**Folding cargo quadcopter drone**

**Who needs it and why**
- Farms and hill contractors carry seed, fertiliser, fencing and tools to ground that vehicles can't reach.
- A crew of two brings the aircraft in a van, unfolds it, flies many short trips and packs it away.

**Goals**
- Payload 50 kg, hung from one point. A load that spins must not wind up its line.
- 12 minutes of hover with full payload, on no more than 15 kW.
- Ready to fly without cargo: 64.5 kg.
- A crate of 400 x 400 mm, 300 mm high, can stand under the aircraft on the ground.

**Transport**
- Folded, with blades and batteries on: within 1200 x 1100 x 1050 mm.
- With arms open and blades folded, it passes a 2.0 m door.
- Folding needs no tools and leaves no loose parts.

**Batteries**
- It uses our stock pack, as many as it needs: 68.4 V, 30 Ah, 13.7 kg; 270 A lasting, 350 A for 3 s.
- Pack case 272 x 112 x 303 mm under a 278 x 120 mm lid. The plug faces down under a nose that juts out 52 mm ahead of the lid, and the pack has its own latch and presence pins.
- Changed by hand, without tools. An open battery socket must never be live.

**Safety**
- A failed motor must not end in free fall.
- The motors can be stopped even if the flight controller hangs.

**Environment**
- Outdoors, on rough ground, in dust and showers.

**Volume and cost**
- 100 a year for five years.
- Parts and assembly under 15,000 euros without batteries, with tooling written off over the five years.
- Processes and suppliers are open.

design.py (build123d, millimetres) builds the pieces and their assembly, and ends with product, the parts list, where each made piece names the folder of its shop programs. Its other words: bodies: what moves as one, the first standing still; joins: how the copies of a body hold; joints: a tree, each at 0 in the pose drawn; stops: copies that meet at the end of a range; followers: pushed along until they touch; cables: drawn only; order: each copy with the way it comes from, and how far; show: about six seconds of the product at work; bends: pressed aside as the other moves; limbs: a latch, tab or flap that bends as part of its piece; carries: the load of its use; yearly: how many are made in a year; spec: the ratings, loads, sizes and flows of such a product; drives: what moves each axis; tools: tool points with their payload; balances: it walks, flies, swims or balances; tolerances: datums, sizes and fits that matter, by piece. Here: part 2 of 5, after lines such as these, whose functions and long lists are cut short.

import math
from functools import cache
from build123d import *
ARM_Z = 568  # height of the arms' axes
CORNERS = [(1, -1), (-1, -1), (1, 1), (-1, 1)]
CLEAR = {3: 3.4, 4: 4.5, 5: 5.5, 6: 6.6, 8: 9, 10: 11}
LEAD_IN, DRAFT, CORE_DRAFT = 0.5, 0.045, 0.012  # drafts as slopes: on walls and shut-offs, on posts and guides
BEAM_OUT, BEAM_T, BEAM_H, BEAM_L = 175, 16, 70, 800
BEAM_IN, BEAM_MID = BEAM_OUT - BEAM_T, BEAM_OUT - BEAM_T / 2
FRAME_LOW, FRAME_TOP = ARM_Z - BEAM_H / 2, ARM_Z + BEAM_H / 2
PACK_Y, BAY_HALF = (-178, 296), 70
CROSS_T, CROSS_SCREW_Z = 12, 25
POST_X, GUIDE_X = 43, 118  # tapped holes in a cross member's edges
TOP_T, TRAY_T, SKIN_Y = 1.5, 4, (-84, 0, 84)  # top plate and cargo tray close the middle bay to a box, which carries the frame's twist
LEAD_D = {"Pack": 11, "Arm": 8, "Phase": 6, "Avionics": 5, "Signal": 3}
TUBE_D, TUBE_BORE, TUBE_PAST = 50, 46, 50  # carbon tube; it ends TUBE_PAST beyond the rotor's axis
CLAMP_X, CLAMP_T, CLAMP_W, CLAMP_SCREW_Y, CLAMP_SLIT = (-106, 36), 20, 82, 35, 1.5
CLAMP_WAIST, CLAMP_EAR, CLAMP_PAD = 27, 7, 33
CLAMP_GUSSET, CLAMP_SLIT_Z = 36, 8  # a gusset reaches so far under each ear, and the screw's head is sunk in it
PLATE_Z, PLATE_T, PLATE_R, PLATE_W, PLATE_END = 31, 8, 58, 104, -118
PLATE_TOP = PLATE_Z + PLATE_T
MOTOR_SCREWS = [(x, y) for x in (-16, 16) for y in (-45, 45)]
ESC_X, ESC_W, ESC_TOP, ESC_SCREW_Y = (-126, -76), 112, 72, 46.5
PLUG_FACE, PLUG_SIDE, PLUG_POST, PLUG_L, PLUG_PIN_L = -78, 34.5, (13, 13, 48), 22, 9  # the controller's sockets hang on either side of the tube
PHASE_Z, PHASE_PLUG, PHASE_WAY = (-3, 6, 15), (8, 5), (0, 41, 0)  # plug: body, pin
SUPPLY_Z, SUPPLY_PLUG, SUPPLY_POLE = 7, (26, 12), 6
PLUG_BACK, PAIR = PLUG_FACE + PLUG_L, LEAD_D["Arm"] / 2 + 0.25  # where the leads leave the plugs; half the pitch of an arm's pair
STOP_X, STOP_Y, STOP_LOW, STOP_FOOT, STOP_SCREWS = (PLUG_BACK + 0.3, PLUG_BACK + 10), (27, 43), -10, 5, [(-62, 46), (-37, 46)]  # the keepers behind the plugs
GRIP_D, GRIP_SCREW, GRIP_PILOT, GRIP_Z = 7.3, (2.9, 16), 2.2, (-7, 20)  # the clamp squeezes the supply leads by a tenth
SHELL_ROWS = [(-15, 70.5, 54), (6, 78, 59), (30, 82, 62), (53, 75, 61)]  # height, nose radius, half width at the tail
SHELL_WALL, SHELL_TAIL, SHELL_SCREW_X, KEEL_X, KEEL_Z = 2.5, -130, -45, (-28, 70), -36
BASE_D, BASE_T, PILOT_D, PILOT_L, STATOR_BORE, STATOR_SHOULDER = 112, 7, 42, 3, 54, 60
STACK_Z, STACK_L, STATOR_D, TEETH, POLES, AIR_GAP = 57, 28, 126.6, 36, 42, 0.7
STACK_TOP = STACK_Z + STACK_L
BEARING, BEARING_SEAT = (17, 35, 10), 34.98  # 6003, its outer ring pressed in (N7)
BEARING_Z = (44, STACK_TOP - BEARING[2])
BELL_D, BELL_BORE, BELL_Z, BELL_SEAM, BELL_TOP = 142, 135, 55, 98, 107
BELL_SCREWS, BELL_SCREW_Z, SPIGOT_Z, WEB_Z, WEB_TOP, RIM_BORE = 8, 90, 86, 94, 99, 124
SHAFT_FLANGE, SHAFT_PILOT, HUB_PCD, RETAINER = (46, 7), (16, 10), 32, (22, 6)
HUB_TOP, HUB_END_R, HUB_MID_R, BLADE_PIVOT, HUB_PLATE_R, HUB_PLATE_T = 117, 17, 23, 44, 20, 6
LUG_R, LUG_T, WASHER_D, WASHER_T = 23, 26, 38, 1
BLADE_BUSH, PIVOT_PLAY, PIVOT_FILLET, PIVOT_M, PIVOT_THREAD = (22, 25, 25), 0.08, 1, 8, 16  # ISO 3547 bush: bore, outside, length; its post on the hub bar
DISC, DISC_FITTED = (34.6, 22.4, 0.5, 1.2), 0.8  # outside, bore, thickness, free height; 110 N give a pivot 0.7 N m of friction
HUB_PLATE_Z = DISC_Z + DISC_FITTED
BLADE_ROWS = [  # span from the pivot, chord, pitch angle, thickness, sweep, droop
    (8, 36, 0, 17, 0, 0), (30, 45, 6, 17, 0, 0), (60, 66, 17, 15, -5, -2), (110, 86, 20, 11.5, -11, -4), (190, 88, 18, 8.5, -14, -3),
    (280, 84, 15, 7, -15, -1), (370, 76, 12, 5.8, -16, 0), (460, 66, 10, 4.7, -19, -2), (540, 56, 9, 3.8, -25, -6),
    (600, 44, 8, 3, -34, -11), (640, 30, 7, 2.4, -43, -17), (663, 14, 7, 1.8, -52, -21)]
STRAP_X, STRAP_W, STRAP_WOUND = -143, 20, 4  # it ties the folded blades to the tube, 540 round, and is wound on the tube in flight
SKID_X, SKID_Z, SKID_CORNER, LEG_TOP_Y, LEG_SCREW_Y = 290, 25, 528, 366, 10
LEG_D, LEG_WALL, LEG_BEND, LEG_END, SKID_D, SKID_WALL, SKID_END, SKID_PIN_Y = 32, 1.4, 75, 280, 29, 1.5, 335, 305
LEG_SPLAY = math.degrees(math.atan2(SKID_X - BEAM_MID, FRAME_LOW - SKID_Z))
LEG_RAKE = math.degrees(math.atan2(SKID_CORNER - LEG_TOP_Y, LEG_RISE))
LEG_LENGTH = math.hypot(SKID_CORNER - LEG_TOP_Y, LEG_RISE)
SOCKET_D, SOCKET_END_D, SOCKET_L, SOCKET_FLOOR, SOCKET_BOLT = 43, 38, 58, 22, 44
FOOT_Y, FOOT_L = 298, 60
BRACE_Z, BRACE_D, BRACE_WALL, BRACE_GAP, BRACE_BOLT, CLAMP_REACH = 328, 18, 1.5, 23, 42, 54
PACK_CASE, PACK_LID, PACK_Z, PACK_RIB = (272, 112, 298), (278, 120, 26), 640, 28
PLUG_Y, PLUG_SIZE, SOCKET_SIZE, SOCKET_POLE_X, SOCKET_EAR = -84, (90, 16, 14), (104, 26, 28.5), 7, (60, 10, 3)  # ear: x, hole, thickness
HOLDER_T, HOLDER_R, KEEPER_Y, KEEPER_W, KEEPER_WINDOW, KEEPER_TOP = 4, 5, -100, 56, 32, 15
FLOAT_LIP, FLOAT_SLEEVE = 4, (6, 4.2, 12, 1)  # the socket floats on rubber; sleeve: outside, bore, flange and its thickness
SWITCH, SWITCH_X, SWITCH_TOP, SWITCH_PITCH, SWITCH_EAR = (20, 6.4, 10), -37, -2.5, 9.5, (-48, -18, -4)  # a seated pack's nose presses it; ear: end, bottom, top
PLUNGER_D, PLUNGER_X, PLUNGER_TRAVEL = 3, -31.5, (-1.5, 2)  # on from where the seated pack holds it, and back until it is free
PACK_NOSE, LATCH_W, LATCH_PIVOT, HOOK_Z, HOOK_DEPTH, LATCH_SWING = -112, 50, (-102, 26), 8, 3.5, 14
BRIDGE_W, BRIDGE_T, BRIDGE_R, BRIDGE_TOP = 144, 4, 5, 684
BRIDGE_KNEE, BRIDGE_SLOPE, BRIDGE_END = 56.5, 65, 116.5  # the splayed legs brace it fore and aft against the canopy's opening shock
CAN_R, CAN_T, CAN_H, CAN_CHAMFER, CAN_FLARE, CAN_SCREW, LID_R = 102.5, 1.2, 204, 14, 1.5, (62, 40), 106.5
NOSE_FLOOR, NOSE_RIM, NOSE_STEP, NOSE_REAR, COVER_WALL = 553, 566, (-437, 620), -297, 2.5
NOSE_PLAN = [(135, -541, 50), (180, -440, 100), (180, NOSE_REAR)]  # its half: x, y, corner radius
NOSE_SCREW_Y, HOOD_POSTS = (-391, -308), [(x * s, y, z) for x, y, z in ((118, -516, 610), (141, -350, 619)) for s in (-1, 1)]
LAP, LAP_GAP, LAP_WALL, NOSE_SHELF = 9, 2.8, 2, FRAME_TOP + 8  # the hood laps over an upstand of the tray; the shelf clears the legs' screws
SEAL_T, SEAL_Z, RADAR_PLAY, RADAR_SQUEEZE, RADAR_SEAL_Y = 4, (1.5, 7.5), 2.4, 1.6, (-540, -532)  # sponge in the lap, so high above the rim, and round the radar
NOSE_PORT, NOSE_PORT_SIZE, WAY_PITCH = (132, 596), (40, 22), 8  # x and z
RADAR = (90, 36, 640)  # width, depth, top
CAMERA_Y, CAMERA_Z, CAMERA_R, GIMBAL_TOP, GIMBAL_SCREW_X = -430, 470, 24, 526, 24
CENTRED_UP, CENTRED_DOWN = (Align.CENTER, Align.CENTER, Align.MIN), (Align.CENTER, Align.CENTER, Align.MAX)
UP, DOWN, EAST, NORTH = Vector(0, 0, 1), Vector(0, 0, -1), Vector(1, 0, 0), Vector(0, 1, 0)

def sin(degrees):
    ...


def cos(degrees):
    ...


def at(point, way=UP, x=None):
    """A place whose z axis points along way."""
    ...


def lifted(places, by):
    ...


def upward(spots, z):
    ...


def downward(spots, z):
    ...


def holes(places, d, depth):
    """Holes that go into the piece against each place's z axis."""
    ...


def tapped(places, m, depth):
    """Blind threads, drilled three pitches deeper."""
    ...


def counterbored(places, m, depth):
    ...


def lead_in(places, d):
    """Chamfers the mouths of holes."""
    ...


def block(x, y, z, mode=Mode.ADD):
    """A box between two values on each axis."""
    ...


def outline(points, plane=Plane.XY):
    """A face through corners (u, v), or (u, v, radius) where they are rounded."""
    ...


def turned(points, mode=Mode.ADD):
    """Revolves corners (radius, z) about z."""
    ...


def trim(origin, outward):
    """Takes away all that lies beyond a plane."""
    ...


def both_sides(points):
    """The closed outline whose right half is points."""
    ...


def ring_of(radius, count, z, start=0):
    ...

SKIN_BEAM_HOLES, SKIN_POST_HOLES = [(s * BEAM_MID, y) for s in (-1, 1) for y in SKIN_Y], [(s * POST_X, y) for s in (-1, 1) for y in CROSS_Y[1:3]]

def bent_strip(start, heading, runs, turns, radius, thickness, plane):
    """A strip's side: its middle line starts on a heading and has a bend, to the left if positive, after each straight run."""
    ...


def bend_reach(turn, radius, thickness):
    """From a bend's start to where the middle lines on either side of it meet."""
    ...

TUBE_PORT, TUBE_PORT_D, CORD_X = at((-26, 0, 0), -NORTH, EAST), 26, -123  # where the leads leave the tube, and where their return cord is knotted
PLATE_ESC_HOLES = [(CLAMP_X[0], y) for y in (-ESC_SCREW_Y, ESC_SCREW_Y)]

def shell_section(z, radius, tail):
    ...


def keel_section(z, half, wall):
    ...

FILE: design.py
def shell_body(wall):
    """The half of the pod toward +y, or the room inside it. Every face leans toward the mould's pull, which is y."""
    low, top = SHELL_ROWS[0][0], SHELL_ROWS[-1][0]
    with BuildPart() as keel:  # the trough under the outer clamp
        loft([keel_section(KEEL_Z, 25, 1.3 * wall), keel_section(low + 7, 48, 1.3 * wall)])
        trim((0, 0, KEEL_Z + wall), (0, DRAFT, -1))
        trim((KEEL_X[0] - 2 * wall, 0, 0), (-1, DRAFT, 0))
    with BuildPart() as body:
        loft([shell_section(z, radius - wall, tail - wall) for z, radius, tail in SHELL_ROWS])
        trim((0, 0, low + 0.1 + wall), (0, DRAFT, -1))
        if not wall:
            trim((0, 0, top - 0.1), (0, DRAFT, 1))
            trim((SHELL_TAIL - 2, 0, 0), (-1, DRAFT, 0))
            trim((SHELL_TAIL - 2, 0, 18), (-1, 1.4 * DRAFT, -1))
        add(keel.part)
        trim((0, 0, 0), -NORTH)
    return body.part


SHELL_SEAT = at((SHELL_SCREW_X, PLATE_W / 2 + 0.2, PLATE_Z + PLATE_T / 2), NORTH)


@cache
def shell_envelope():
    """The half's outside with its screw's well."""
    with BuildPart() as envelope:
        add(shell_body(0))
        with Locations(SHELL_SEAT * Pos(0, 0, SHELL_WALL)):
            Cone(4.2, 4.2 + 30 * CORE_DRAFT, 30, align=CENTRED_UP, mode=Mode.SUBTRACT)
    return envelope.part


@cache
def make_pod_shell_left():
    clamp_face = CLAMP_X[0] + CLAMP_T / 2
    with BuildPart() as shell:
        add(shell_body(0))
        add(shell_body(SHELL_WALL), mode=Mode.SUBTRACT)
        with Locations(SHELL_SEAT):
            Cone(6.4, 6.4 + 30 * CORE_DRAFT, 30, align=CENTRED_UP)
        with Locations((CLAMP_X[1], 0, KEEL_Z + 1)):
            Cylinder(6, -CLAMP_PAD - KEEL_Z - 1, align=CENTRED_UP)
        add(shell_envelope(), mode=Mode.INTERSECT)
        extrude(outline([(SHELL_TAIL, 0), (KEEL_X[0] + 4, 0), (KEEL_X[0] + 2, TUBE_D / 2 + 3), (clamp_face + 2, TUBE_D / 2 + 3), (clamp_face + 1, CLAMP_GUSSET), (SHELL_TAIL, CLAMP_GUSSET)],
                        Plane.XY.offset(SHELL_ROWS[0][0] - 0.5)), 10, dir=UP, mode=Mode.SUBTRACT)  # the way of the tube and the inner clamp
        holes([(CLAMP_X[1], 0, -CLAMP_PAD + 1)], CLEAR[5], 5)
        holes([SHELL_SEAT * Pos(0, 0, SHELL_WALL)], CLEAR[4], SHELL_WALL)
        with BuildSketch(Plane.XZ.offset(-60)):
            with Locations((13, SHELL_ROWS[-1][0])):
                RectangleRounded(24, 36, 4)
        extrude(amount=-30, taper=3, mode=Mode.SUBTRACT)  # air for the motor
    return shell.part


@cache
def make_pod_shell_right():
    with BuildPart() as shell:
        add(mirror(make_pod_shell_left(), Plane.XZ, mode=Mode.PRIVATE))
    return shell.part


PHASE_SOCKETS, SUPPLY_SOCKET = [at((PLUG_FACE, PLUG_SIDE, z), EAST, UP) for z in PHASE_Z], at((PLUG_FACE, -PLUG_SIDE, SUPPLY_Z), EAST, UP)


def supply_key(place):
    """The supply plug's nose: one end is round, so that it goes in one way only."""
    length, width = SUPPLY_PLUG[0] / 2 - 2, SUPPLY_PLUG[1] / 2 - 1.5
    return outline([(-length, -width), (length, -width, 4), (length, width, 4), (-length, width)], Plane(place))


@cache
def make_speed_controller():
    with BuildPart() as unit:
        with BuildSketch(Plane.XY.offset(PLATE_TOP)):
            with Locations((sum(ESC_X) / 2, 0)):
                RectangleRounded(ESC_X[1] - ESC_X[0], ESC_W, 7)
        extrude(amount=ESC_TOP - PLATE_TOP)
        chamfer(unit.faces().sort_by(Axis.Z)[-1].edges(), 2)
        for x, z, size in ((sum(ESC_X) / 2, ESC_TOP, (60, 4, 16)), (ESC_X[0], ESC_TOP, (8, 4, 54))):
            with Locations((x, 0, z)):
                with GridLocations(1, 8, 1, 11):
                    Box(*size, mode=Mode.SUBTRACT)  # cooling fins, over the top and down the inner face
        extrude(outline(both_sides([(22, ESC_TOP - 8), (14, ESC_TOP + 14, 9)]), Plane.YZ.offset(ESC_X[1])), 12, dir=-EAST)  # the capacitors' cover
        holes([at((x, y, PLATE_TOP), DOWN) for x, y in PLATE_ESC_HOLES], 4, 10)
        with BuildSketch(Plane.XY.offset(PLATE_TOP)):
            with Locations(*[(PLUG_FACE - PLUG_POST[0] / 2, s * PLUG_SIDE) for s in (-1, 1)]):
                RectangleRounded(*PLUG_POST[:2], 1.5)
        extrude(amount=-PLUG_POST[2])
        holes(PHASE_SOCKETS, PHASE_PLUG[1], PLUG_PIN_L + 1)
        extrude(supply_key(SUPPLY_SOCKET), PLUG_PIN_L + 1, dir=-EAST, mode=Mode.SUBTRACT)
    return unit.part


@cache
def make_phase_plug():
    body, pin = PHASE_PLUG[0] / 2, PHASE_PLUG[1] / 2
    with BuildPart() as plug:
        turned([(0, -PLUG_PIN_L), (pin - LEAD_IN, -PLUG_PIN_L), (pin, LEAD_IN - PLUG_PIN_L), (pin, 0), (body, 0), (body, PLUG_L, 0.8), (0, PLUG_L)])
    return plug.part


@cache
def make_phase_bush():
    """It lines the plate's hole, and keeps the phase leads off the edges of plate and motor base."""
    outer, inner, flange = BASE_VENT_D / 2 + 0.03, BASE_VENT_D / 2 - 1, BASE_VENT_D / 2 + 2
    with BuildPart() as bush:
        turned([(inner, PLATE_T - LEAD_IN, 0.4), (outer, PLATE_T - LEAD_IN, 0.4), (outer, 0), (flange, 0), (flange, -1.5), (inner, -1.5, 1.2)])
    return bush.part


@cache
def make_supply_plug():
    with BuildPart() as plug:
        with BuildSketch():
            RectangleRounded(*SUPPLY_PLUG, 3)
        extrude(amount=PLUG_L)
        extrude(supply_key(Location()), PLUG_PIN_L, dir=DOWN)
        chamfer(plug.faces().sort_by(Axis.Z)[0].edges(), LEAD_IN)
    return plug.part


SUPPLY_RUNS = [(Vector(PLUG_BACK, -PLUG_SIDE, SUPPLY_Z + s * SUPPLY_POLE), Vector(TUBE_PORT.position.X + 5, -PLUG_SIDE, s * PAIR)) for s in (-1, 1)]  # from the plug to the bend into the tube
GRIP_WAYS = [at((sum(STOP_X) / 2, -STOP_Y[1], z), -NORTH) for z in GRIP_Z]
SIGNAL_Y = 3.5 - PLUG_SIDE


def keeper(side, inner):
    """A post that hangs from the pod plate, close behind the plugs on one side, and reaches in to inner."""
    with BuildPart() as part:
        block(STOP_X, (side * inner, side * STOP_Y[1]), (STOP_LOW, PLATE_Z))
        with BuildSketch(Plane.XY.offset(PLATE_Z)):
            with Locations((sum(x for x, _ in STOP_SCREWS) / 2, side * (PLUG_SIDE + PLATE_W / 2 - 1) / 2)):
                RectangleRounded(STOP_SCREWS[1][0] - STOP_SCREWS[0][0] + 10, PLATE_W / 2 - 1 - PLUG_SIDE, 3)
        extrude(amount=-STOP_FOOT)
        holes([(x, side * y, PLATE_Z) for x, y in STOP_SCREWS], CLEAR[4], STOP_FOOT)
    return part.part


@cache
def make_phase_keeper():
    """A comb, whose slots pass the phase leads but not their plugs."""
    with BuildPart() as comb:
        add(keeper(1, STOP_Y[0]))
        with BuildSketch(Plane.YZ):
            with Locations(*[(PLUG_SIDE / 2, z) for z in PHASE_Z]):
                SlotCenterToCenter(PLUG_SIDE, LEAD_D["Phase"] + 0.2)
        extrude(amount=PLUG_BACK, mode=Mode.SUBTRACT)
    return comb.part


def grip_grooves():
    holes(lifted([at(start, start - end) for start, end in SUPPLY_RUNS], GRIP_D), GRIP_D, 3 * GRIP_D)


@cache
def make_supply_keeper():
    """It stops the supply plug, and is the fixed jaw of the clamp on its leads."""
    with BuildPart() as jaw:
        add(keeper(-1, PLUG_SIDE))
        grip_grooves()
        holes(GRIP_WAYS, CLEAR[3], STOP_Y[1] - PLUG_SIDE)
    return jaw.part


@cache
def make_lead_clamp():
    """The signal lead lies in the slot between the two grooves."""
    with BuildPart() as jaw:
        block(STOP_X, (-PLUG_SIDE, -STOP_Y[0]), (STOP_LOW, GRIP_Z[1] + 4))
        grip_grooves()
        block((PLUG_BACK, 0), (-PLUG_SIDE, SIGNAL_Y + LEAD_D["Signal"] / 2), (SUPPLY_Z - 4.5, SUPPLY_Z + 2.5), Mode.SUBTRACT)
        holes(GRIP_WAYS, GRIP_PILOT, STOP_Y[1])
    return jaw.part


@cache
def make_blade_strap():
    with BuildPart() as strap:
        turned([(TUBE_D / 2, -STRAP_W / 2), (TUBE_D / 2 + STRAP_WOUND, -STRAP_W / 2, 0.8), (TUBE_D / 2 + STRAP_WOUND, STRAP_W / 2, 0.8), (TUBE_D / 2, STRAP_W / 2)])
    return strap.part


# ---- Motor
BASE_VENTS = ring_of(41, 2, 0) + ring_of(41, 4, 0, 35)[::2] + ring_of(41, 4, 0, -35)[::2] + [PHASE_WAY]
STATOR_FLAT = STATOR_BORE / 2 - 1  # it clocks the stator's leads over their hole
KEY_FLAT = STATOR_FLAT - 0.1
BASE_VENT_D, SHOULDER_BORE, SLIP = 16, 31, 0.02  # slip: play on the radius of a pilot
BASE_PROFILE = [(PILOT_D / 2 - SLIP - LEAD_IN, PLATE_TOP - PILOT_L), (PILOT_D / 2 - SLIP, PLATE_TOP - PILOT_L + LEAD_IN), (PILOT_D / 2 - SLIP, PLATE_TOP), (BASE_D / 2, PLATE_TOP),
                (BASE_D / 2, PLATE_TOP + BASE_T), (STATOR_SHOULDER / 2, PLATE_TOP + BASE_T), (STATOR_SHOULDER / 2, STACK_Z), (STATOR_BORE / 2 - SLIP, STACK_Z),
                (STATOR_BORE / 2 - SLIP, STACK_TOP - LEAD_IN), (STATOR_BORE / 2 - SLIP - LEAD_IN, STACK_TOP)]


@cache
def make_motor_base():
    seat, top, foot = BEARING_SEAT / 2, PLATE_TOP + BASE_T, PLATE_TOP - PILOT_L
    with BuildPart() as base:
        turned([*BASE_PROFILE, (seat + LEAD_IN, STACK_TOP), (seat, STACK_TOP - LEAD_IN), (seat, BEARING_Z[1]), (SHOULDER_BORE / 2, BEARING_Z[1]),
                (SHOULDER_BORE / 2, BEARING_Z[0] + BEARING[2]), (seat, BEARING_Z[0] + BEARING[2]), (seat, foot + LEAD_IN), (seat + LEAD_IN, foot)])
        holes([(x, y, top) for x, y in MOTOR_SCREWS], 5, BASE_T)
        holes([(x, y, top) for x, y, _ in BASE_VENTS], BASE_VENT_D, BASE_T)
        block((KEY_FLAT, STATOR_BORE), (-STATOR_BORE, STATOR_BORE), (STACK_Z, STACK_TOP), Mode.SUBTRACT)
    return base.part


TOOTH_W, COIL_R, COIL_W, COIL_END, PHASE_END = 4, (46, 59), 7.6, 5, 47


@cache
def make_stator_core():
    with BuildPart() as core:
        with BuildSketch(Plane.XY.offset(STACK_Z)):
            Circle(STATOR_D / 2)
            Circle(STATOR_D / 2 - 1.6, mode=Mode.SUBTRACT)
            with PolarLocations(STATOR_D / 2 - 1, TEETH, 180 / TEETH):
                Rectangle(5, 2, mode=Mode.SUBTRACT)
            with PolarLocations(STATOR_D / 2 - 11, TEETH):
                Rectangle(20, TOOTH_W)
            Circle(COIL_R[0] - 1)
            Circle(COIL_R[0] - 4, mode=Mode.SUBTRACT)
            with PolarLocations(35, 6):
                Rectangle(16, TOOTH_W)  # spokes
            Circle(STATOR_BORE / 2 + 2.5)
            Circle(STATOR_BORE / 2, mode=Mode.SUBTRACT)
            with Locations((STATOR_FLAT + 1, 0)):
                Rectangle(2, 16)
        extrude(amount=STACK_L)
    return core.part


@cache
def make_stator_winding():
    low = STACK_Z - COIL_END
    with BuildPart() as winding:
        with Locations((0, 0, STACK_Z + STACK_L / 2)):
            with PolarLocations(sum(COIL_R) / 2, TEETH):
                Box(COIL_R[1] - COIL_R[0], COIL_W, STACK_L + 2 * COIL_END)
                Box(COIL_R[1] - COIL_R[0], TOOTH_W, STACK_L, mode=Mode.SUBTRACT)
        turned([(COIL_R[0] + 2, low - 3), (COIL_R[0] + 7, low - 3), (COIL_R[0] + 7, low + 1), (COIL_R[0] + 2, low + 1)])  # the phases' connecting ring
        block((-11, 11), (PHASE_WAY[1] - 7, COIL_R[0] + 7), (PHASE_END, low + 1))
    return winding.part


BELL_PLACES = [at(p, (p[0], p[1], 0)) for p in ring_of(BELL_D / 2, BELL_SCREWS, BELL_SCREW_Z)]


@cache
def make_magnet_ring():
    inner = STATOR_D / 2 + AIR_GAP
    with BuildPart() as ring:
        turned([(BELL_BORE / 2, BELL_Z), (BELL_D / 2, BELL_Z), (BELL_D / 2, BELL_SEAM), (BELL_BORE / 2, BELL_SEAM)])
        with Locations((0, 0, STACK_Z + STACK_L / 2)):
            with PolarLocations(inner + 2, POLES):
                Box(4, 7.6, STACK_L)
        holes(BELL_PLACES, CLEAR[3], 5)
    return ring.part


HUB_SCREWS, CAP_VENTS, CAP_VENT_D, CAP_BORE = ring_of(HUB_PCD / 2, 4, 0, 45), ring_of(42, 8, 0, 22.5), 25, 122
CAP_PROFILE = [(BELL_BORE / 2 - SLIP - LEAD_IN, SPIGOT_Z), (BELL_BORE / 2 - SLIP, SPIGOT_Z + LEAD_IN), (BELL_BORE / 2 - SLIP, BELL_SEAM), (BELL_D / 2, BELL_SEAM),
               (BELL_D / 2, BELL_TOP - 3), (BELL_D / 2 - 3, BELL_TOP)]


@cache
def make_bell_cap():
    with BuildPart() as cap:
        turned([(SHAFT_PILOT[0] / 2, WEB_Z), (CAP_BORE / 2, WEB_Z), (CAP_BORE / 2, SPIGOT_Z), *CAP_PROFILE, (RIM_BORE / 2, BELL_TOP), (RIM_BORE / 2, WEB_TOP), (SHAFT_PILOT[0] / 2, WEB_TOP)])
        holes([(x, y, WEB_TOP) for x, y, _ in CAP_VENTS], CAP_VENT_D, WEB_TOP - WEB_Z)
        holes([(x, y, WEB_TOP) for x, y, _ in HUB_SCREWS], CLEAR[5], WEB_TOP - WEB_Z)
        holes(BELL_PLACES, 3, 11)
    return cap.part


SHAFT_END = BEARING_Z[0] + 0.3  # short of the ring, so that the retainer clamps the stack
SHAFT_PROFILE = [(BEARING[0] / 2 - LEAD_IN, SHAFT_END), (BEARING[0] / 2, SHAFT_END + LEAD_IN), (BEARING[0] / 2, STACK_TOP), (RETAINER[0] / 2, STACK_TOP),
                 (RETAINER[0] / 2, WEB_Z - SHAFT_FLANGE[1]), (SHAFT_FLANGE[0] / 2, WEB_Z - SHAFT_FLANGE[1]), (SHAFT_FLANGE[0] / 2, WEB_Z), (SHAFT_PILOT[0] / 2 - 0.015, WEB_Z),
                 (SHAFT_PILOT[0] / 2 - 0.015, WEB_Z + SHAFT_PILOT[1] - LEAD_IN), (SHAFT_PILOT[0] / 2 - 0.015 - LEAD_IN, WEB_Z + SHAFT_PILOT[1])]
SHAFT_THREAD = 14


@cache
def make_motor_shaft():
    with BuildPart() as shaft:
        turned([(0, SHAFT_END), *SHAFT_PROFILE, (0, WEB_Z + SHAFT_PILOT[1])])
        tapped([at((0, 0, SHAFT_END), DOWN)], 6, SHAFT_THREAD)
        holes([(x, y, WEB_Z) for x, y, _ in HUB_SCREWS], 5, SHAFT_FLANGE[1])
    return shaft.part


def ring(outside, bore, thickness):
    with BuildPart() as part:
        Cylinder(outside / 2, thickness, align=CENTRED_UP)
        Hole(bore / 2)
    return part.part


@cache
def make_retainer():
    return ring(RETAINER[0], CLEAR[6], RETAINER[1])


SPACER = (RETAINER[0], BEARING[0] + 0.2, BEARING_Z[1] - BEARING_Z[0] - BEARING[2])  # outside, bore, length


@cache
def make_bearing_spacer():
    return ring(*SPACER)


# ---- Propeller (the hub lies along y, square to the arm)
PIVOTS = [(0, BLADE_PIVOT), (0, -BLADE_PIVOT)]
PIVOT_D, HUB_PLATE_TOP = BLADE_BUSH[0] - PIVOT_PLAY, HUB_PLATE_Z + HUB_PLATE_T


@cache
def make_hub_bar():
    """The blades turn on two posts that are one piece with the bar, so that no screw or seat carries their pull or their flapping moment."""
    with BuildPart() as bar:
        with BuildSketch(Plane.XY.offset(WEB_TOP)) as plan:
            SlotCenterToCenter(2 * BLADE_PIVOT, 2 * HUB_END_R, rotation=90)
            Circle(HUB_MID_R)
            fillet([v for v in plan.vertices() if abs(abs(v.X) - HUB_END_R) < 0.01 and abs(v.Y) < HUB_MID_R], 12)
        extrude(amount=HUB_TOP - WEB_TOP)
        with Locations(*upward(PIVOTS, HUB_TOP)):
            Cylinder(PIVOT_D / 2, HUB_PLATE_Z - HUB_TOP, align=CENTRED_UP)
        fillet(bar.edges(Select.LAST).filter_by(GeomType.CIRCLE).group_by(Axis.Z)[0], PIVOT_FILLET)
        chamfer(bar.edges().group_by(Axis.Z)[-1], LEAD_IN)
        holes([(0, 0, HUB_TOP)], SHAFT_PILOT[0], HUB_TOP - WEB_TOP)
        lead_in(downward([(0, 0)], WEB_TOP), SHAFT_PILOT[0])
        counterbored([(x, y, HUB_TOP) for x, y, _ in HUB_SCREWS], 5, HUB_TOP - WEB_TOP)
        tapped(upward(PIVOTS, HUB_PLATE_Z), PIVOT_M, PIVOT_THREAD)
    return bar.part


@cache
def make_hub_plate():
    """It is screwed down hard on both posts, and closes the hub to a frame."""
    with BuildPart() as plate:
        with BuildSketch():
            SlotCenterToCenter(2 * BLADE_PIVOT, 2 * HUB_PLATE_R, rotation=90)
        extrude(amount=HUB_PLATE_T)
        counterbored(upward(PIVOTS, HUB_PLATE_T), PIVOT_M, HUB_PLATE_T)
    return plate.part


@cache
def make_blade_washer():
    return ring(WASHER_D, BLADE_BUSH[0] + 2 * PIVOT_FILLET, WASHER_T)


@cache
def make_disc_spring():
    """At its free height; its rims reach a little into the washer and the plate that it presses on."""
    outer, inner, thick, height = DISC[0] / 2, DISC[1] / 2, *DISC[2:]
    with BuildPart() as disc:
        turned([(outer, -height / 2), (outer, thick - height / 2), (inner, height / 2), (inner, height / 2 - thick)])
    return disc.part


AEROFOIL = [(0, 0, 0), (0.03, 0.27, -0.17), (0.12, 0.52, -0.27), (0.3, 0.7, -0.3), (0.55, 0.62, -0.2), (0.8, 0.35, -0.08), (1, 0, 0)]  # along the chord, above, below
BLADE_EDGE = 1  # thickness of the trailing edge
BLADE_SLEEVE = (29, BLADE_BUSH[1], LUG_T - 0.2)  # it spreads the flapping moment over the lug's nylon: outside, bore, length


@cache
def make_blade_sleeve():
    return ring(*BLADE_SLEEVE)


def blade_skin(row, hand):
    """The upper and the lower points of one section, from the leading edge back. hand: 1 turns anticlockwise."""
    x, chord, angle, thick, sweep, droop = row
    skins = []
    for side in (1, 2):
        ys = [(0.5 - p[0]) * chord * cos(angle) for p in AEROFOIL]
        rise = [p[side] * (thick - BLADE_EDGE / 2) + (BLADE_EDGE * p[0] if side == 1 else 0) - 0.2 * thick for p in AEROFOIL]
        skins.append([Vector(x, hand * (sweep + y), droop + y * sin(angle) / cos(angle) + z) for y, z in zip(ys, rise)])
    return skins


def blade_edges(row, hand):
    upper, lower = blade_skin(row, hand)
    steps = [math.sqrt(p[0]) for p in AEROFOIL]
    return Edge.make_spline(upper, parameters=steps), Edge.make_line(upper[-1], lower[-1]), Edge.make_spline(lower, parameters=steps)


def blade(hand):
    with BuildPart() as part:
        loft([Face(Wire(blade_edges(row, hand))) for row in BLADE_ROWS])
        turned([(0, -LUG_T / 2), (LUG_R, -LUG_T / 2, 3), (LUG_R, LUG_T / 2, 3), (0, LUG_T / 2)])
        Hole(BLADE_SLEEVE[0] / 2 + 0.05)
    return part.part


@cache
def make_blade_ccw():
    return blade(1)


@cache
def make_blade_cw():
    return blade(-1)


# ---- Landing gear
# Leg: in its own plane, x along the skid, origin where skid and leg would meet.
LEG_WAY = Vector(-sin(LEG_RAKE), cos(LEG_RAKE), 0)


@cache
def make_leg():
    start = Vector(LEG_END - SKID_CORNER, 0, 0)
    with BuildPart() as leg:
        with BuildLine() as path:
            FilletPolyline(start, (0, 0, 0), LEG_WAY * (LEG_LENGTH - SOCKET_FLOOR), radius=LEG_BEND)
        with BuildSketch(Plane(start, z_dir=EAST)):
            Circle(LEG_D / 2)
            Circle(LEG_D / 2 - LEG_WALL, mode=Mode.SUBTRACT)
        sweep(path=path.line)
        holes([(SKID_PIN_Y - SKID_CORNER, 0, LEG_D / 2)], 5, LEG_D)
        holes([LEG_WAY * (LEG_LENGTH - SOCKET_BOLT) + UP * LEG_D / 2], CLEAR[5], LEG_D)
    return leg.part


def cross_drilled_tube(d, wall, half, station, hole):
    with BuildPart() as tube:
        with BuildSketch(Plane.YZ):
            Circle(d / 2)
            Circle(d / 2 - wall, mode=Mode.SUBTRACT)
        extrude(amount=half, both=True)
        holes([(x, 0, d / 2) for x in (-station, station)], hole, d)
    return tube.part


@cache
def make_skid_tube():
    return cross_drilled_tube(SKID_D, SKID_WALL, SKID_END, SKID_PIN_Y, 5)


BRACE_ALONG = LEG_LENGTH * (BRACE_Z - SKID_Z) / (FRAME_LOW - SKID_Z)
BRACE_X = SKID_X - (SKID_X - BEAM_MID) * BRACE_ALONG / LEG_LENGTH


@cache
def make_brace():
    return cross_drilled_tube(BRACE_D, BRACE_WALL, BRACE_X - BRACE_GAP, BRACE_X - BRACE_BOLT, CLEAR[4])


def leg_frame(sx, sy):
    along, rise = Vector(0, sy, 0), Vector(-sx * sin(LEG_SPLAY), 0, cos(LEG_SPLAY))
    return at((sx * SKID_X, sy * SKID_CORNER, SKID_Z), along.cross(rise), along)


def on_leg(sx, sy, along):
    """A place on the leg's axis: z up the leg, x square to the leg's plane and outward."""
    plane = Plane(leg_frame(sx, sy))
    return at(plane.from_local_coords(LEG_WAY * along), plane.x_dir * LEG_WAY.X + plane.y_dir * LEG_WAY.Y, Vector(sx * cos(LEG_SPLAY), 0, sin(LEG_SPLAY)))


def socket_seat(hand):
    """The beam's underside in a socket's own axes, y along the beam. hand: 1 for the rear right."""
    return on_leg(1, hand, LEG_LENGTH).inverse() * Pos(BEAM_MID, hand * LEG_TOP_Y, FRAME_LOW)


SOCKET_BORE = [(LEG_D / 2 + 0.05 + LEAD_IN, -SOCKET_L), (LEG_D / 2 + 0.05, LEAD_IN - SOCKET_L), (LEG_D / 2 + 0.05, -SOCKET_FLOOR)]
SOCKET_PROFILE = [(SOCKET_END_D / 2, -SOCKET_L), (SOCKET_END_D / 2, -SOCKET_FLOOR - 12), (SOCKET_D / 2, -SOCKET_FLOOR), (SOCKET_D / 2, 10)]
SOCKET_THREAD = 12


def leg_socket(hand):
    with BuildPart() as socket:
        turned([*SOCKET_PROFILE, (0, 10), (0, -SOCKET_FLOOR), *SOCKET_BORE[::-1]])
        split(bisect_by=Plane(socket_seat(hand)), keep=Keep.BOTTOM)
        tapped([socket_seat(hand) * Pos(0, y, 0) for y in (-LEG_SCREW_Y, LEG_SCREW_Y)], 6, SOCKET_THREAD)
        holes([at((SOCKET_END_D / 2, 0, -SOCKET_BOLT), EAST)], CLEAR[5], SOCKET_END_D)
    return socket.part


@cache
def make_leg_socket_a():
    return leg_socket(1)


@cache
def make_leg_socket_b():
    return leg_socket(-1)


# Brace clamp: z up the leg, the brace toward -x.
BRACE_TILT = math.degrees(math.asin(sin(LEG_SPLAY) * cos(LEG_RAKE)))
BRACE_WAY = Vector(-cos(BRACE_TILT), 0, sin(BRACE_TILT))
PINCH_X, PINCH_HALF, BRACE_BOSS = 22, 6, 12


@cache
def make_brace_clamp():
    with BuildPart() as clamp:
        Cylinder(LEG_D / 2 + 3, 24)
        with Locations(at(BRACE_WAY * 8, BRACE_WAY)):
            Cylinder(BRACE_BOSS, CLAMP_REACH - 8, align=CENTRED_UP)
        block((LEG_D / 2, PINCH_X + 5), (-PINCH_HALF, PINCH_HALF), (-7, 7))
        Hole(LEG_D / 2)
        block((0, PINCH_X + 6), (-0.75, 0.75), (-13, 13), Mode.SUBTRACT)
        holes([at(BRACE_WAY * CLAMP_REACH, BRACE_WAY)], BRACE_D + 0.3, CLAMP_REACH - BRACE_GAP + 0.5)
        holes([at((PINCH_X, PINCH_HALF, 0), NORTH)], CLEAR[4], 2 * PINCH_HALF)
        holes([at((PINCH_X, s * 20, 0), s * NORTH) for s in (-1, 1)], 9, 20 - PINCH_HALF)
        holes([at(BRACE_WAY * BRACE_BOLT + NORTH * BRACE_BOSS, NORTH)], CLEAR[4], 2 * BRACE_BOSS)
        holes([at(BRACE_WAY * BRACE_BOLT + NORTH * s * BRACE_BOSS, s * NORTH) for s in (-1, 1)], 9, 1)
    return clamp.part


FOOT_STEP, FOOT_GRIP = LEG_END - FOOT_Y, 0.4
FOOT_OUTSIDE = [(SKID_Z - 4, -FOOT_L / 2), (SKID_Z, -FOOT_L / 2 + 4), (SKID_Z, -12), (SKID_Z - 2, -8), (SKID_Z - 2, 8), (SKID_Z, 12), (SKID_Z, FOOT_L / 2 - 4), (SKID_Z - 4, FOOT_L / 2)]
FOOT_INSIDE = [(LEG_D / 2 - FOOT_GRIP, FOOT_L / 2), (LEG_D / 2 - FOOT_GRIP, FOOT_STEP), (SKID_D / 2 - FOOT_GRIP, FOOT_STEP), (SKID_D / 2 - FOOT_GRIP, -FOOT_L / 2)]


@cache
def make_foot():
    with BuildPart() as foot:
        turned(FOOT_OUTSIDE + FOOT_INSIDE)
    return foot.part

# ---- Packs and their bays (origin under the middle of the lid; the connector lies toward -y)
CHANNEL_W, CHANNEL_DEPTH, PACK_SEAT, PACK_NOSE_H, PACK_SEAM = 56, 6, -25, 35, 0.8  # the pack stands on a block at the top of each channel
HOLDER_Z, LATCH_AXIS = FRAME_TOP - PACK_Z, at((0, *LATCH_PIVOT), -EAST)
SOCKET_Z = HOLDER_Z + HOLDER_T + FLOAT_LIP


def seam(width, depth, radius, z):
    """A groove round a rounded box."""
    with BuildSketch(Plane.XY.offset(z)) as groove:
        RectangleRounded(width + 2, depth + 2, radius + 1)
        RectangleRounded(width - 2 * PACK_SEAM, depth - 2 * PACK_SEAM, radius - PACK_SEAM, mode=Mode.SUBTRACT)
    extrude(groove.sketch, PACK_SEAM, mode=Mode.SUBTRACT)


@cache
def make_battery_pack():
    (w, d, h), lid = PACK_CASE, PACK_LID
    with BuildPart() as pack:
        with BuildSketch():
            RectangleRounded(w, d, 6)
        extrude(amount=-h)
        with Locations((-w / 2, 0, PACK_SEAT), (w / 2, 0, PACK_SEAT)):
            Box(2 * CHANNEL_DEPTH, CHANNEL_W, h, align=CENTRED_DOWN, mode=Mode.SUBTRACT)
        with Locations((0, 0, -h / 2 - 14)):
            with GridLocations(PACK_RIB, d, 8, 2):
                Box(8, 8, h - 50, mode=Mode.SUBTRACT)
            with Locations(*[(s * w / 2, y, 0) for s in (-1, 1) for y in (-46, -40, -34, 34, 40, 46)]):
                Box(3, 2.5, h - 50, mode=Mode.SUBTRACT)
        with Locations((0, 0, -24)):
            with GridLocations(52, d, 4, 2):
                with GridLocations(19, 1, 2, 1):
                    Box(17, 4, 17, mode=Mode.SUBTRACT)  # cooling windows
        faces = [(x, z) for x in (10 - w / 2, w / 2 - 10) for z in range(-50, -h, -68)] + [(x, z) for x in (-52, 0, 52) for z in (-16, -32)] + [(-103, -24), (103, -24)]
        holes([at((x, s * d / 2, z), s * NORTH) for x, z in faces for s in (-1, 1)], 7, 1.5)  # the case's screws
        seam(w, d, 6, 7 - h)
        with Locations((0, 0, -h)):
            with GridLocations(w - 44, d - 32, 2, 2):
                Box(36, 24, 5, align=CENTRED_DOWN)
        with BuildSketch():
            RectangleRounded(w + 2, d + 2, 7)
        extrude(amount=-5)
        with BuildSketch():
            RectangleRounded(*lid[:2], 10)
        extrude(amount=lid[2])
        chamfer(pack.faces().sort_by(Axis.Z)[-1].outer_wire().edges(), 4)
        seam(*lid[:2], 10, 10)
        for s in (-1, 1):
            extrude(outline([(s * 84, lid[2]), (s * 131, lid[2]), (s * 127, lid[2] + 13), (s * 98, lid[2] + 13)], Plane.XZ), 52, both=True)
            block((s * 100, s * 124), (-16, 16), (lid[2], lid[2] + 15))  # the handle's clamps
            holes([(s * 114, 0, lid[2] + 15)], 6, 1.5)
        for half, rise, across in ((100, 8, [(0, 28)]), (70, 17.5, [(-6, 3), (6, 3)])):  # the handle and its ribs
            with BuildSketch(Plane.XZ) as arch:
                with BuildLine():
                    crown = lid[2] + 25 + (half < 100)
                    upper = ThreePointArc((-half, lid[2] + rise), (0, crown), (half, lid[2] + rise))
                    lower = ThreePointArc((-half, lid[2] + rise - 7), (0, crown - 7), (half, lid[2] + rise - 7))
                    Line(upper @ 0, lower @ 0)
                    Line(upper @ 1, lower @ 1)
                make_face()
            for y, width in across:
                extrude(Pos(0, y, 0) * arch.sketch, width / 2, both=True)
        with BuildSketch(Plane.XY.offset(lid[2])):
            with Locations((-3, 38)):
                RectangleRounded(84, 24, 5)
        extrude(amount=-0.5, mode=Mode.SUBTRACT)  # the panel of the button and the charge lamps
        holes([(-30, 38, lid[2])], 14, 1.5)
        holes([(x, 38, lid[2]) for x in (-16, -4, 6, 16, 26)], 5, 1.5)
        holes([at((sx * 128, sy * 49, lid[2] + 9), (sx, sy, 1.4)) * Pos(0, 0, 6) for sx, sy in CORNERS], 9, 8)  # wells for the lid's corner screws
        extrude(outline(both_sides([(44, PACK_NOSE, 4), (64, PACK_NOSE + 20, 6), (64, -lid[1] / 2 + 6)])), lid[2] - 2, dir=UP)
        extrude(outline(both_sides([(44, 0), (44, lid[2] - 2), (40, PACK_NOSE_H, 3)]), Plane.XZ.offset(-PACK_NOSE)), 46, dir=NORTH)
        holes([at((s * 33, PACK_NOSE, 16), -NORTH) for s in (-1, 1)], 6, 1.5)
        block((-LATCH_W / 2 - 0.3, LATCH_W / 2 + 0.3), (PACK_NOSE, KEEPER_Y + 6), (0, PACK_NOSE_H), Mode.SUBTRACT)
        block((-KEEPER_W / 2 - 1, KEEPER_W / 2 + 1), (KEEPER_Y - HOLDER_T - 1, KEEPER_Y + 1), (0, KEEPER_TOP + 1), Mode.SUBTRACT)
        with Locations(LATCH_AXIS):
            Cylinder(2.05, LATCH_W + 13, mode=Mode.SUBTRACT)
        with BuildSketch():
            with Locations((0, PLUG_Y)):
                SlotOverall(*PLUG_SIZE[:2])
        extrude(amount=-PLUG_SIZE[2])
        chamfer(pack.faces().filter_by(Plane.XY).sort_by_distance((0, PLUG_Y, -PLUG_SIZE[2]))[0].edges(), 1)
        with Locations(*[(s * 20, PLUG_Y, -PLUG_SIZE[2]) for s in (-1, 1)]):
            with GridLocations(5.5, 1, 5, 1):
                Box(2, 10, 6, mode=Mode.SUBTRACT)  # two banks of slots for the socket's blades
        holes(downward([(sx * 3, PLUG_Y + sy * 4) for sx, sy in CORNERS], -PLUG_SIZE[2]), 2, 3)  # CAN and presence pins
        holes(downward([(s * 38, PLUG_Y) for s in (-1, 1)], -PLUG_SIZE[2]), 6, 3)  # guide pins
        holes(downward([(s * x, y) for x, y in ((39, PACK_NOSE + 6), (54, PLUG_Y + 17)) for s in (-1, 1)], 0), 5, 1.5)  # the connector's screws
    return pack.part


@cache
def make_pack_latch():
    """The pack's own sprung lever. Its hook lies under its pivot, so that a pull doesn't open it; a thumb on the ribbed tab does."""
    (y, z), tip, back = LATCH_PIVOT, KEEPER_Y - HOLDER_T + HOOK_DEPTH, KEEPER_Y - HOLDER_T - 2
    with BuildPart() as latch:
        extrude(outline([(PACK_NOSE, 0.5), (back, 0.5), (back, z - 7), (y + 5, z - 5, 3), (y + 5, z + 5, 3), (PACK_NOSE, z + 5, 3)], Plane.YZ), LATCH_W / 2, both=True)
        extrude(outline([(back, 0.5), (tip - 4, 0.5), (tip, HOOK_Z - 1), (tip, HOOK_Z), (back, HOOK_Z)], Plane.YZ), KEEPER_WINDOW / 2 - 3, both=True)
        extrude(outline([(y - 7, z), (y + 3, z), (y + 3, z + 16, 1), (y - 1, z + 16)], Plane.YZ), 18, both=True)
        for rib in range(3):
            with Locations(at((0, y - 4 + rib, z + 8 + 2.7 * rib), EAST)):
                Cylinder(0.8, 30)
        with Locations(LATCH_AXIS):
            Cylinder(2, LATCH_W + 12)
    return latch.part


SOCKET_EARS = [(s * SOCKET_EAR[0], PLUG_Y) for s in (-1, 1)]


@cache
def make_pack_socket():
    (w, d, h), top = SOCKET_SIZE, SOCKET_Z + SOCKET_SIZE[2]
    with BuildPart() as socket:
        block((-w / 2, w / 2), (PLUG_Y - d / 2, PLUG_Y + d / 2), (SOCKET_Z, top))
        with BuildSketch(Plane.XY.offset(SOCKET_Z)):
            with Locations((0, PLUG_Y)):
                SlotCenterToCenter(2 * SOCKET_EAR[0], 18)
        extrude(amount=SOCKET_EAR[2])
        for flare, depth, taper in ((0, PLUG_SIZE[2], 0), (2.5, 2.5, 45)):
            with BuildSketch(Plane.XY.offset(top)):
                with Locations((0, PLUG_Y)):
                    SlotOverall(PLUG_SIZE[0] + 0.4 + 2 * flare, PLUG_SIZE[1] + 0.4 + 2 * flare)
            extrude(amount=-depth, taper=taper, mode=Mode.SUBTRACT)
        holes(upward(SOCKET_EARS, SOCKET_Z + SOCKET_EAR[2]), SOCKET_EAR[1], SOCKET_EAR[2])
        holes([at((x, PLUG_Y + d / 2, top - PLUG_SIZE[2]), NORTH) for x in (-34, 34)], 4, d / 2)  # drains
    return socket.part


FLOAT_H = 2 * FLOAT_LIP + SOCKET_EAR[2]


@cache
def make_socket_sleeve():
    outside, bore, flange, thick = FLOAT_SLEEVE
    with BuildPart() as sleeve:
        turned([(bore / 2, 0), (outside / 2, 0), (outside / 2, FLOAT_H), (flange / 2, FLOAT_H), (flange / 2, FLOAT_H + thick), (bore / 2, FLOAT_H + thick)])
    return sleeve.part


HOLDER_PLAN, HOLDER_HOLES = (2 * SOCKET_EAR[0] + 20, 9 - BAY_HALF, 5), [(s * POST_X, -BAY_HALF) for s in (-1, 1)]  # width, rear edge, corner radius
KEEPER_BAR, KEEPER_FOOT, KEEPER_RUN = HOOK_Z + 0.3, KEEPER_Y + HOLDER_R, KEEPER_TOP - HOLDER_Z - HOLDER_T - HOLDER_R
WINDOW_END, WINDOW_R = -BAY_HALF - CROSS_T / 2 - 1, 2
SWITCH_BACK = KEEPER_Y - HOLDER_T
SWITCH_Y, SWITCH_LOW = SWITCH_BACK - SWITCH[1] / 2, SWITCH_TOP - SWITCH[2]
SWITCH_TAPS = [at((SWITCH_X + s * SWITCH_PITCH / 2, SWITCH_BACK, SWITCH_LOW + 2.5), -NORTH) for s in (-1, 1)]


@cache
def make_socket_holder():
    """Its upright is the keeper for the pack's latch, and has an ear for the bay's switch. One window takes the hook and, in the base, the socket's leads."""
    (width, rear, corner), runs = HOLDER_PLAN, (1, KEEPER_RUN)
    with BuildPart() as holder:
        extrude(outline(both_sides([(width / 2, KEEPER_FOOT, corner), (width / 2, rear, corner)]), Plane.XY.offset(HOLDER_Z)), HOLDER_T, dir=UP)
        extrude(bent_strip((KEEPER_FOOT + runs[0], HOLDER_Z + HOLDER_T / 2), 180, runs, [-90], HOLDER_R, HOLDER_T, Plane.YZ), KEEPER_W / 2, both=True)
        block((-KEEPER_WINDOW / 2, KEEPER_WINDOW / 2), (KEEPER_Y - HOLDER_T, WINDOW_END), (HOLDER_Z, KEEPER_BAR), Mode.SUBTRACT)
        fillet([e for e in holder.edges() if abs(abs(e.center().X) - KEEPER_WINDOW / 2) < 0.01 and abs(e.length - HOLDER_T) < 0.01], WINDOW_R)
        holes(upward(HOLDER_HOLES, HOLDER_Z + HOLDER_T), CLEAR[6], HOLDER_T)
        holes(upward(SOCKET_EARS, HOLDER_Z + HOLDER_T), 4, HOLDER_T)
        end, low, top = SWITCH_EAR
        extrude(outline([(-KEEPER_W / 2, low), (-KEEPER_W / 2, top), (end, top, WINDOW_R), (end, low, WINDOW_R)], Plane.XZ.offset(-KEEPER_Y)), HOLDER_T, dir=-NORTH)
        holes(SWITCH_TAPS, 2, HOLDER_T)
    return holder.part


@cache
def make_bay_switch():
    with BuildPart() as switch:
        with Locations((SWITCH_X, SWITCH_Y, SWITCH_LOW)):
            Box(*SWITCH, align=CENTRED_UP)
        holes([(PLUNGER_X, SWITCH_Y, SWITCH_TOP)], PLUNGER_D + 0.1, PLUNGER_TRAVEL[1] - PLUNGER_TRAVEL[0] + 2)
        holes(lifted(SWITCH_TAPS, SWITCH[1]), 2.35, SWITCH[1])
    return switch.part


@cache
def make_switch_plunger():
    with BuildPart() as plunger:
        turned([(0, SWITCH_TOP - PLUNGER_TRAVEL[1] - 2), (PLUNGER_D / 2, SWITCH_TOP - PLUNGER_TRAVEL[1] - 2), (PLUNGER_D / 2, 0, 0.8), (0, 0)])
    return plunger.part


GUIDE_WALL, GUIDE_FOOT, GUIDE_DROP, GUIDE_PLAY, GUIDE_FLARE = 2.5, 4, 68, 0.5, (5, 30)  # flare: width, angle
GUIDE_END, GUIDE_SIDE, GUIDE_FACE, GUIDE_R = GUIDE_X - 10, PACK_CASE[0] / 2 + GUIDE_PLAY, PACK_CASE[1] / 2 + GUIDE_PLAY, 6
GUIDE_TOP, GUIDE_SEAT, GUIDE_CHEEK, GUIDE_RIBS = -HOLDER_Z - 1, PACK_SEAT - HOLDER_Z, GUIDE_SIDE - GUIDE_R - 1, (-8, -27, -46, -65)
GUIDE_TOE, GUIDE_SOLE = BAY_HALF + 7.5, (BAY_HALF - 5, BAY_HALF + 7)  # the flat sole under each foot stands on the cross member
GUIDE_HOLES = [(GUIDE_X, s * BAY_HALF, GUIDE_FOOT - CORE_DRAFT * (GUIDE_X - GUIDE_END - 3)) for s in (-1, 1)]
GUIDE_EDGES = [((GUIDE_END, 0, z), (DRAFT, 0, s)) for z, s in ((GUIDE_TOP - 0.1, 1), (0.1 - GUIDE_DROP, -1))]  # the mould shuts off along the top and bottom edges


def guide_throat(wall, low):
    """The room for the pack's end, from low up to its flared mouth, grown by a wall."""
    side, face, start = GUIDE_SIDE + wall, GUIDE_FACE + wall, GUIDE_END - 10
    rise, splay = GUIDE_FLARE[0] / math.tan(math.radians(GUIDE_FLARE[1])), CORE_DRAFT * (side - start)
    plan = outline([(start, -face - splay), (side, -face, GUIDE_R + wall), (side, face, GUIDE_R + wall), (start, face + splay)], Plane.XY.offset(GUIDE_TOP - rise))
    with BuildPart() as throat:
        extrude(plan, low - GUIDE_TOP + rise)
        extrude(plan, rise, taper=-GUIDE_FLARE[1])
    return throat.part


def guide_seat(inset):
    """The key that stands in the pack's channel, or with an inset its hollow, which is open to the outside."""
    with BuildPart() as seat:
        with BuildSketch(Plane.YZ.offset(GUIDE_SIDE + inset)):
            with Locations((0, GUIDE_SEAT / 2)):
                RectangleRounded(CHANNEL_W - 4 * GUIDE_PLAY - 2 * inset, GUIDE_SEAT - 2 * inset, 1 + GUIDE_WALL - inset)
        extrude(amount=-CHANNEL_DEPTH, taper=math.degrees(CORE_DRAFT))
    return seat.part


@cache
def make_pack_guide():
    """A flared end wall with the pack's seat, which goes down past the leads and makes a duct for them with the beam, and two ribbed cheeks
    that fill the gaps between the pack and the cross members. The mould's pull is x."""
    back, bay = GUIDE_FACE + GUIDE_WALL + 0.5, BAY_HALF - CROSS_T / 2 - 0.1
    ribs = [corner for z in GUIDE_RIBS for corner in ((back, z + 1), (bay, z + 1), (bay, z - 1), (back, z - 1))]
    cheek = [(GUIDE_FACE - 1, GUIDE_FOOT), (GUIDE_TOE, GUIDE_FOOT), (GUIDE_TOE, 0), (back, 0), *ribs, (back, -GUIDE_DROP), (GUIDE_FACE - 1, -GUIDE_DROP)]
    with BuildPart() as guide:
        add(guide_throat(GUIDE_WALL, -GUIDE_DROP))
        for s in (-1, 1):
            extrude(outline([(s * y, z) for y, z in cheek], Plane.YZ.offset(GUIDE_END)), GUIDE_CHEEK - GUIDE_END, taper=math.degrees(CORE_DRAFT))
            block((GUIDE_END, GUIDE_CHEEK), [s * y for y in GUIDE_SOLE], (0, 1))
        add(guide_throat(0, -GUIDE_DROP), mode=Mode.SUBTRACT)
        for origin, way in (((GUIDE_END, 0, 0), -EAST), *GUIDE_EDGES):
            trim(origin, way)
        add(guide_seat(0))
        add(guide_seat(GUIDE_WALL), mode=Mode.SUBTRACT)
        holes(upward(GUIDE_HOLES, GUIDE_FOOT), CLEAR[5], GUIDE_FOOT)
    return guide.part


# ---- Parachute
CAN_SCREWS, CAN_LEAD = [(sx * CAN_SCREW[0], sy * CAN_SCREW[1], 0) for sx, sy in CORNERS], 14
BRIDGE_DROP, BRIDGE_REACH = BRIDGE_TOP - FRAME_TOP - TOP_T - BRIDGE_T, bend_reach(BRIDGE_SLOPE, BRIDGE_R, BRIDGE_T)
BRIDGE_HALF_RUNS = (BRIDGE_END - BRIDGE_KNEE - BRIDGE_DROP / math.tan(math.radians(BRIDGE_SLOPE)) - BRIDGE_REACH, BRIDGE_DROP / sin(BRIDGE_SLOPE) - 2 * BRIDGE_REACH)  # foot, leg
BRIDGE_RUNS = (*BRIDGE_HALF_RUNS, 2 * (BRIDGE_KNEE - BRIDGE_REACH), *BRIDGE_HALF_RUNS[::-1])
BRIDGE_TURNS = (BRIDGE_SLOPE, -BRIDGE_SLOPE, -BRIDGE_SLOPE, BRIDGE_SLOPE)
BRIDGE_FOOT_HOLE = 7  # wide, as four bends lie between the feet


@cache
def make_bridge():
    with BuildPart() as bridge:
        extrude(bent_strip((-BRIDGE_END, -BRIDGE_DROP - BRIDGE_T / 2), 0, BRIDGE_RUNS, BRIDGE_TURNS, BRIDGE_R, BRIDGE_T, Plane.YZ), BRIDGE_W / 2, both=True)
        holes(CAN_SCREWS, CLEAR[6], BRIDGE_T)
        holes([(0, 0)], CAN_LEAD, BRIDGE_T)
        holes(upward(SKIN_POST_HOLES, -BRIDGE_DROP), BRIDGE_FOOT_HOLE, BRIDGE_T)
    return bridge.part


CAN_INSIDE = [(CAN_R - CAN_T - CAN_CHAMFER, CAN_T), (CAN_R - CAN_T, CAN_T + CAN_CHAMFER), (CAN_R - CAN_T, CAN_H - 4), (CAN_R - CAN_T + CAN_FLARE, CAN_H)]


@cache
def make_canister():
    lap = CAN_T * math.tan(math.radians(22.5))
    with BuildPart() as can:
        turned([(CAN_LEAD / 2, 0), (CAN_INSIDE[0][0] + lap, 0), (CAN_R, CAN_INSIDE[1][1] - lap), (CAN_R, CAN_H - 4.3), (CAN_R + CAN_FLARE - 0.1, CAN_H - 0.5), *CAN_INSIDE[::-1], (CAN_LEAD / 2, CAN_T)])
        holes([(x, y, CAN_T) for x, y, _ in CAN_SCREWS], CLEAR[6], CAN_T)
    return can.part


LID_BORE, LID_SKIRT, LID_LUGS, LID_LUG_W, LID_CATCH = CAN_R + CAN_FLARE + 0.8, 8, 3, 20, CAN_R + 0.5


@cache
def make_canister_lid():
    """Three lugs spring the canister's thin mouth aside, so that a hand sets the lid and the ejector throws it off."""
    with BuildPart() as lugs:
        turned([(LID_BORE, -1.5), (LID_CATCH, -3.1), (LID_CATCH, -4), (LID_BORE, -LID_SKIRT), (LID_R - 1, -LID_SKIRT), (LID_R - 1, -1.5)])
        with PolarLocations(LID_R, LID_LUGS):
            Box(LID_LUG_W, LID_LUG_W, 2 * LID_SKIRT, mode=Mode.INTERSECT)
    with BuildPart() as lid:
        turned([(0, 0), (LID_BORE, 0), (LID_BORE, -LID_SKIRT), (LID_R, -LID_SKIRT), (LID_R, 1), (LID_R - 2, 3), (52, 3), (50, 1.8), (0, 1.8)])
        add(lugs.part)
    return lid.part


EJECTOR_H = 44


@cache
def make_ejector():
    with BuildPart() as ejector:
        turned([(0, 0), (83, 0), (83, 18), (26, 24), (26, EJECTOR_H - 5), (CAN_R - 4, EJECTOR_H - 3), (CAN_R - 4, EJECTOR_H), (0, EJECTOR_H)])
        holes([at(p, DOWN) for p in CAN_SCREWS], 6, 14)
    return ejector.part


@cache
def make_canopy():
    """The packed bundle; its bridle, which is made fast to the ejector, lies folded inside it."""
    with BuildPart() as canopy:
        Cylinder(CAN_R - CAN_T - 0.3, CAN_H - CAN_T - EJECTOR_H, align=CENTRED_UP)
        fillet(canopy.edges().filter_by(GeomType.CIRCLE), 12)
    return canopy.part


# ---- Covers (in the aircraft's own axes)
def facetted(facets, z, inset):
    """A body bounded by the planes (point, outward normal) and their mirror images, each moved in by inset. It reaches down to z."""
    with BuildPart() as body:
        block((-300, 300), (-700, 700), (z, 900))
        for (x, y, h), (a, b, c) in facets:
            for s in (1, -1) if a else (1,):
                way = Vector(s * a, b, c).normalized()
                trim(Vector(s * x, y, h) - way * inset, way)
    return body.part


def creases(body, z, most=180):
    """The edges above z where a body's faces meet at an angle, up to most."""
    def angle(edge):
        a, b = [face.normal_at(edge @ 0.5) for face in body.faces() if edge in face.edges()]
        return a.get_angle(b)
    return [edge for edge in body.edges() if edge.center().Z > z + 1 and 1 < angle(edge) < most]


def walls(plan, z):
    """The drafted facets that stand on a half plan's sides."""
    return [((*a[:2], z), (b[1] - a[1], a[0] - b[0], DRAFT * math.dist(a[:2], b[:2]))) for a, b in zip(plan, plan[1:])]


HOOD_WALLS = walls([(0, NOSE_PLAN[0][1]), *NOSE_PLAN, (0, NOSE_REAR)], NOSE_RIM)
HOOD_WINGS = [*HOOD_WALLS, ((0, -541, 618), (0, -0.49, 1)), ((65, -433, 674), (0.27, -0.05, 1))]
HOOD_RIDGE = [HOOD_WALLS[0], HOOD_WALLS[-1], ((0, -541, 652), (0, -0.8, 1)), ((0, -462, 715), (0, -0.1, 1)), ((0, -345, 726), (0, 0.5, 1)), ((44, 0, 720), (1, 0, 0.19))]
HOOD_EDGE, HOOD_VALLEY, RIDGE_CROWN, RIDGE_EDGE, TAIL_EDGE = 9, 8, 50, 15, 6  # blends
POST_R, POST_SEAT, INSERT = 4.8, 3, (4, 5, 8)  # insert: thread, hole, length


def posts(spots, roof):
    """Cored screw posts from their feet up into a cover's wall."""
    seat, rise = INSERT[2] + 1, 70
    with BuildPart() as post:
        turned([(INSERT[1] / 2, 0), (POST_R, 0), (POST_R + rise * CORE_DRAFT, rise), (INSERT[1] / 2 - (rise - seat) * CORE_DRAFT, rise), (INSERT[1] / 2, seat)])
    with BuildPart() as part:
        with Locations(*spots):
            add(post.part)
        add(roof, mode=Mode.INTERSECT)
    return part.part


def behind_step():
    """What lies under the hood's raised rear rim."""
    return outline([(NOSE_STEP[0] - 4, NOSE_FLOOR), (0, NOSE_FLOOR), (0, NOSE_STEP[1]), NOSE_STEP], Plane.YZ)


def radar_face(play):
    """The radar's outline, or with play that of its drafted window."""
    half = RADAR[0] / 2 + play
    return outline(both_sides([(half + 0.9 * bool(play), NOSE_FLOOR + COVER_WALL), (half, RADAR[2] + play, 16 + play)]), Plane.XZ.offset(542))


def round_walls(body, z, inset):
    """Blends the nose's corners and flanks."""
    (x, y, nose), (_, _, flank), _ = NOSE_PLAN
    fillet([body.edges().sort_by_distance((s * x, y, NOSE_RIM + 20))[0] for s in (-1, 1)], nose - inset)
    fillet(creases(body, z, 30), flank - inset)


@cache
def hood_body(z=NOSE_RIM, inset=0):
    """The hood's outside, or with an inset the room in it: a ridge that blends into two wings."""
    with BuildPart() as wings:
        add(facetted(HOOD_WINGS, z, inset))
        round_walls(wings, z, inset)
    with BuildPart() as ridge:
        add(facetted(HOOD_RIDGE, z, inset))
        fillet(creases(ridge, z, 40), RIDGE_CROWN - inset)
        fillet([edge for edge in creases(ridge, z) if abs(edge.center().X) > 1 and edge.bounding_box().min.Z > z + 1], RIDGE_EDGE - inset)
    with BuildPart() as body:
        add(wings.part)
        add(ridge.part)
        fillet([edge for edge in body.edges(Select.NEW) if edge.center().Z > z + 1], HOOD_VALLEY + inset)
        fillet(creases(body, z), HOOD_EDGE - inset)
    return body.part


@cache
def make_hood():
    with BuildPart() as hood:
        add(hood_body())
        add(hood_body(NOSE_FLOOR, COVER_WALL), mode=Mode.SUBTRACT)
        extrude(behind_step(), 200, both=True, mode=Mode.SUBTRACT)
        extrude(radar_face(RADAR_PLAY), 12, both=True, mode=Mode.SUBTRACT)
        add(posts(HOOD_POSTS, facetted(HOOD_WINGS, NOSE_RIM, 1)))
    return hood.part


def nose_walls(inset, rise, low=NOSE_FLOOR):
    """What lies within the hood's walls, moved in by inset, from low up to rise above its stepped rim."""
    step, top = NOSE_STEP[0] - rise, NOSE_STEP[1] + rise
    with BuildPart() as body:
        add(facetted(HOOD_WALLS, low, inset))
        round_walls(body, low, inset)
        fillet([body.edges().sort_by_distance((s * NOSE_PLAN[2][0], NOSE_REAR, NOSE_STEP[1]))[0] for s in (-1, 1)], HOOD_EDGE - inset)
        extrude(outline([(-600, low), (0, low), (0, top), (step, top), (step - 3.2, NOSE_RIM + rise), (-600, NOSE_RIM + rise)], Plane.YZ), 200, both=True, mode=Mode.INTERSECT)
    return body.part


def beam_ways(wall):
    """Takes away the room of the side beams and their screws, grown by a wall."""
    for s in (-1, 1):
        block((s * (BEAM_IN - 0.2 - wall), s * 200), (-BEAM_L / 2 - 1 - wall, 0), (FRAME_LOW, NOSE_SHELF + wall), Mode.SUBTRACT)


NOSE_INSERTS = [at((s * (BEAM_IN - 0.2), y, ARM_Z), s * EAST) for s in (-1, 1) for y in NOSE_SCREW_Y]
RADAR_SCREWS, BRACKET_SCREWS = [(x, -522) for x in (-30, 30)], [(0, CAMERA_Y + y) for y in (-16, 16)]
LAP_INSET, NOSE_VENTS = COVER_WALL + LAP_GAP, [(x, y) for x in (-80, 0, 80) for y in (-384, -376, -368, -360)]
NOSE_PORTS = {s: at((s * NOSE_PORT[0], NOSE_REAR - DRAFT * (NOSE_PORT[1] - NOSE_RIM), NOSE_PORT[1]), (0, 1, DRAFT), EAST) for s in (1, -1)}
COAX_D = 1.8
COMMON_WAYS = {"front signal": (0, -1, LEAD_D["Signal"]), "rear signal": (0, 1, LEAD_D["Signal"]), "whip": (3, -1, COAX_D), "position": (3, 1, COAX_D)}  # column from the inside, row, diameter
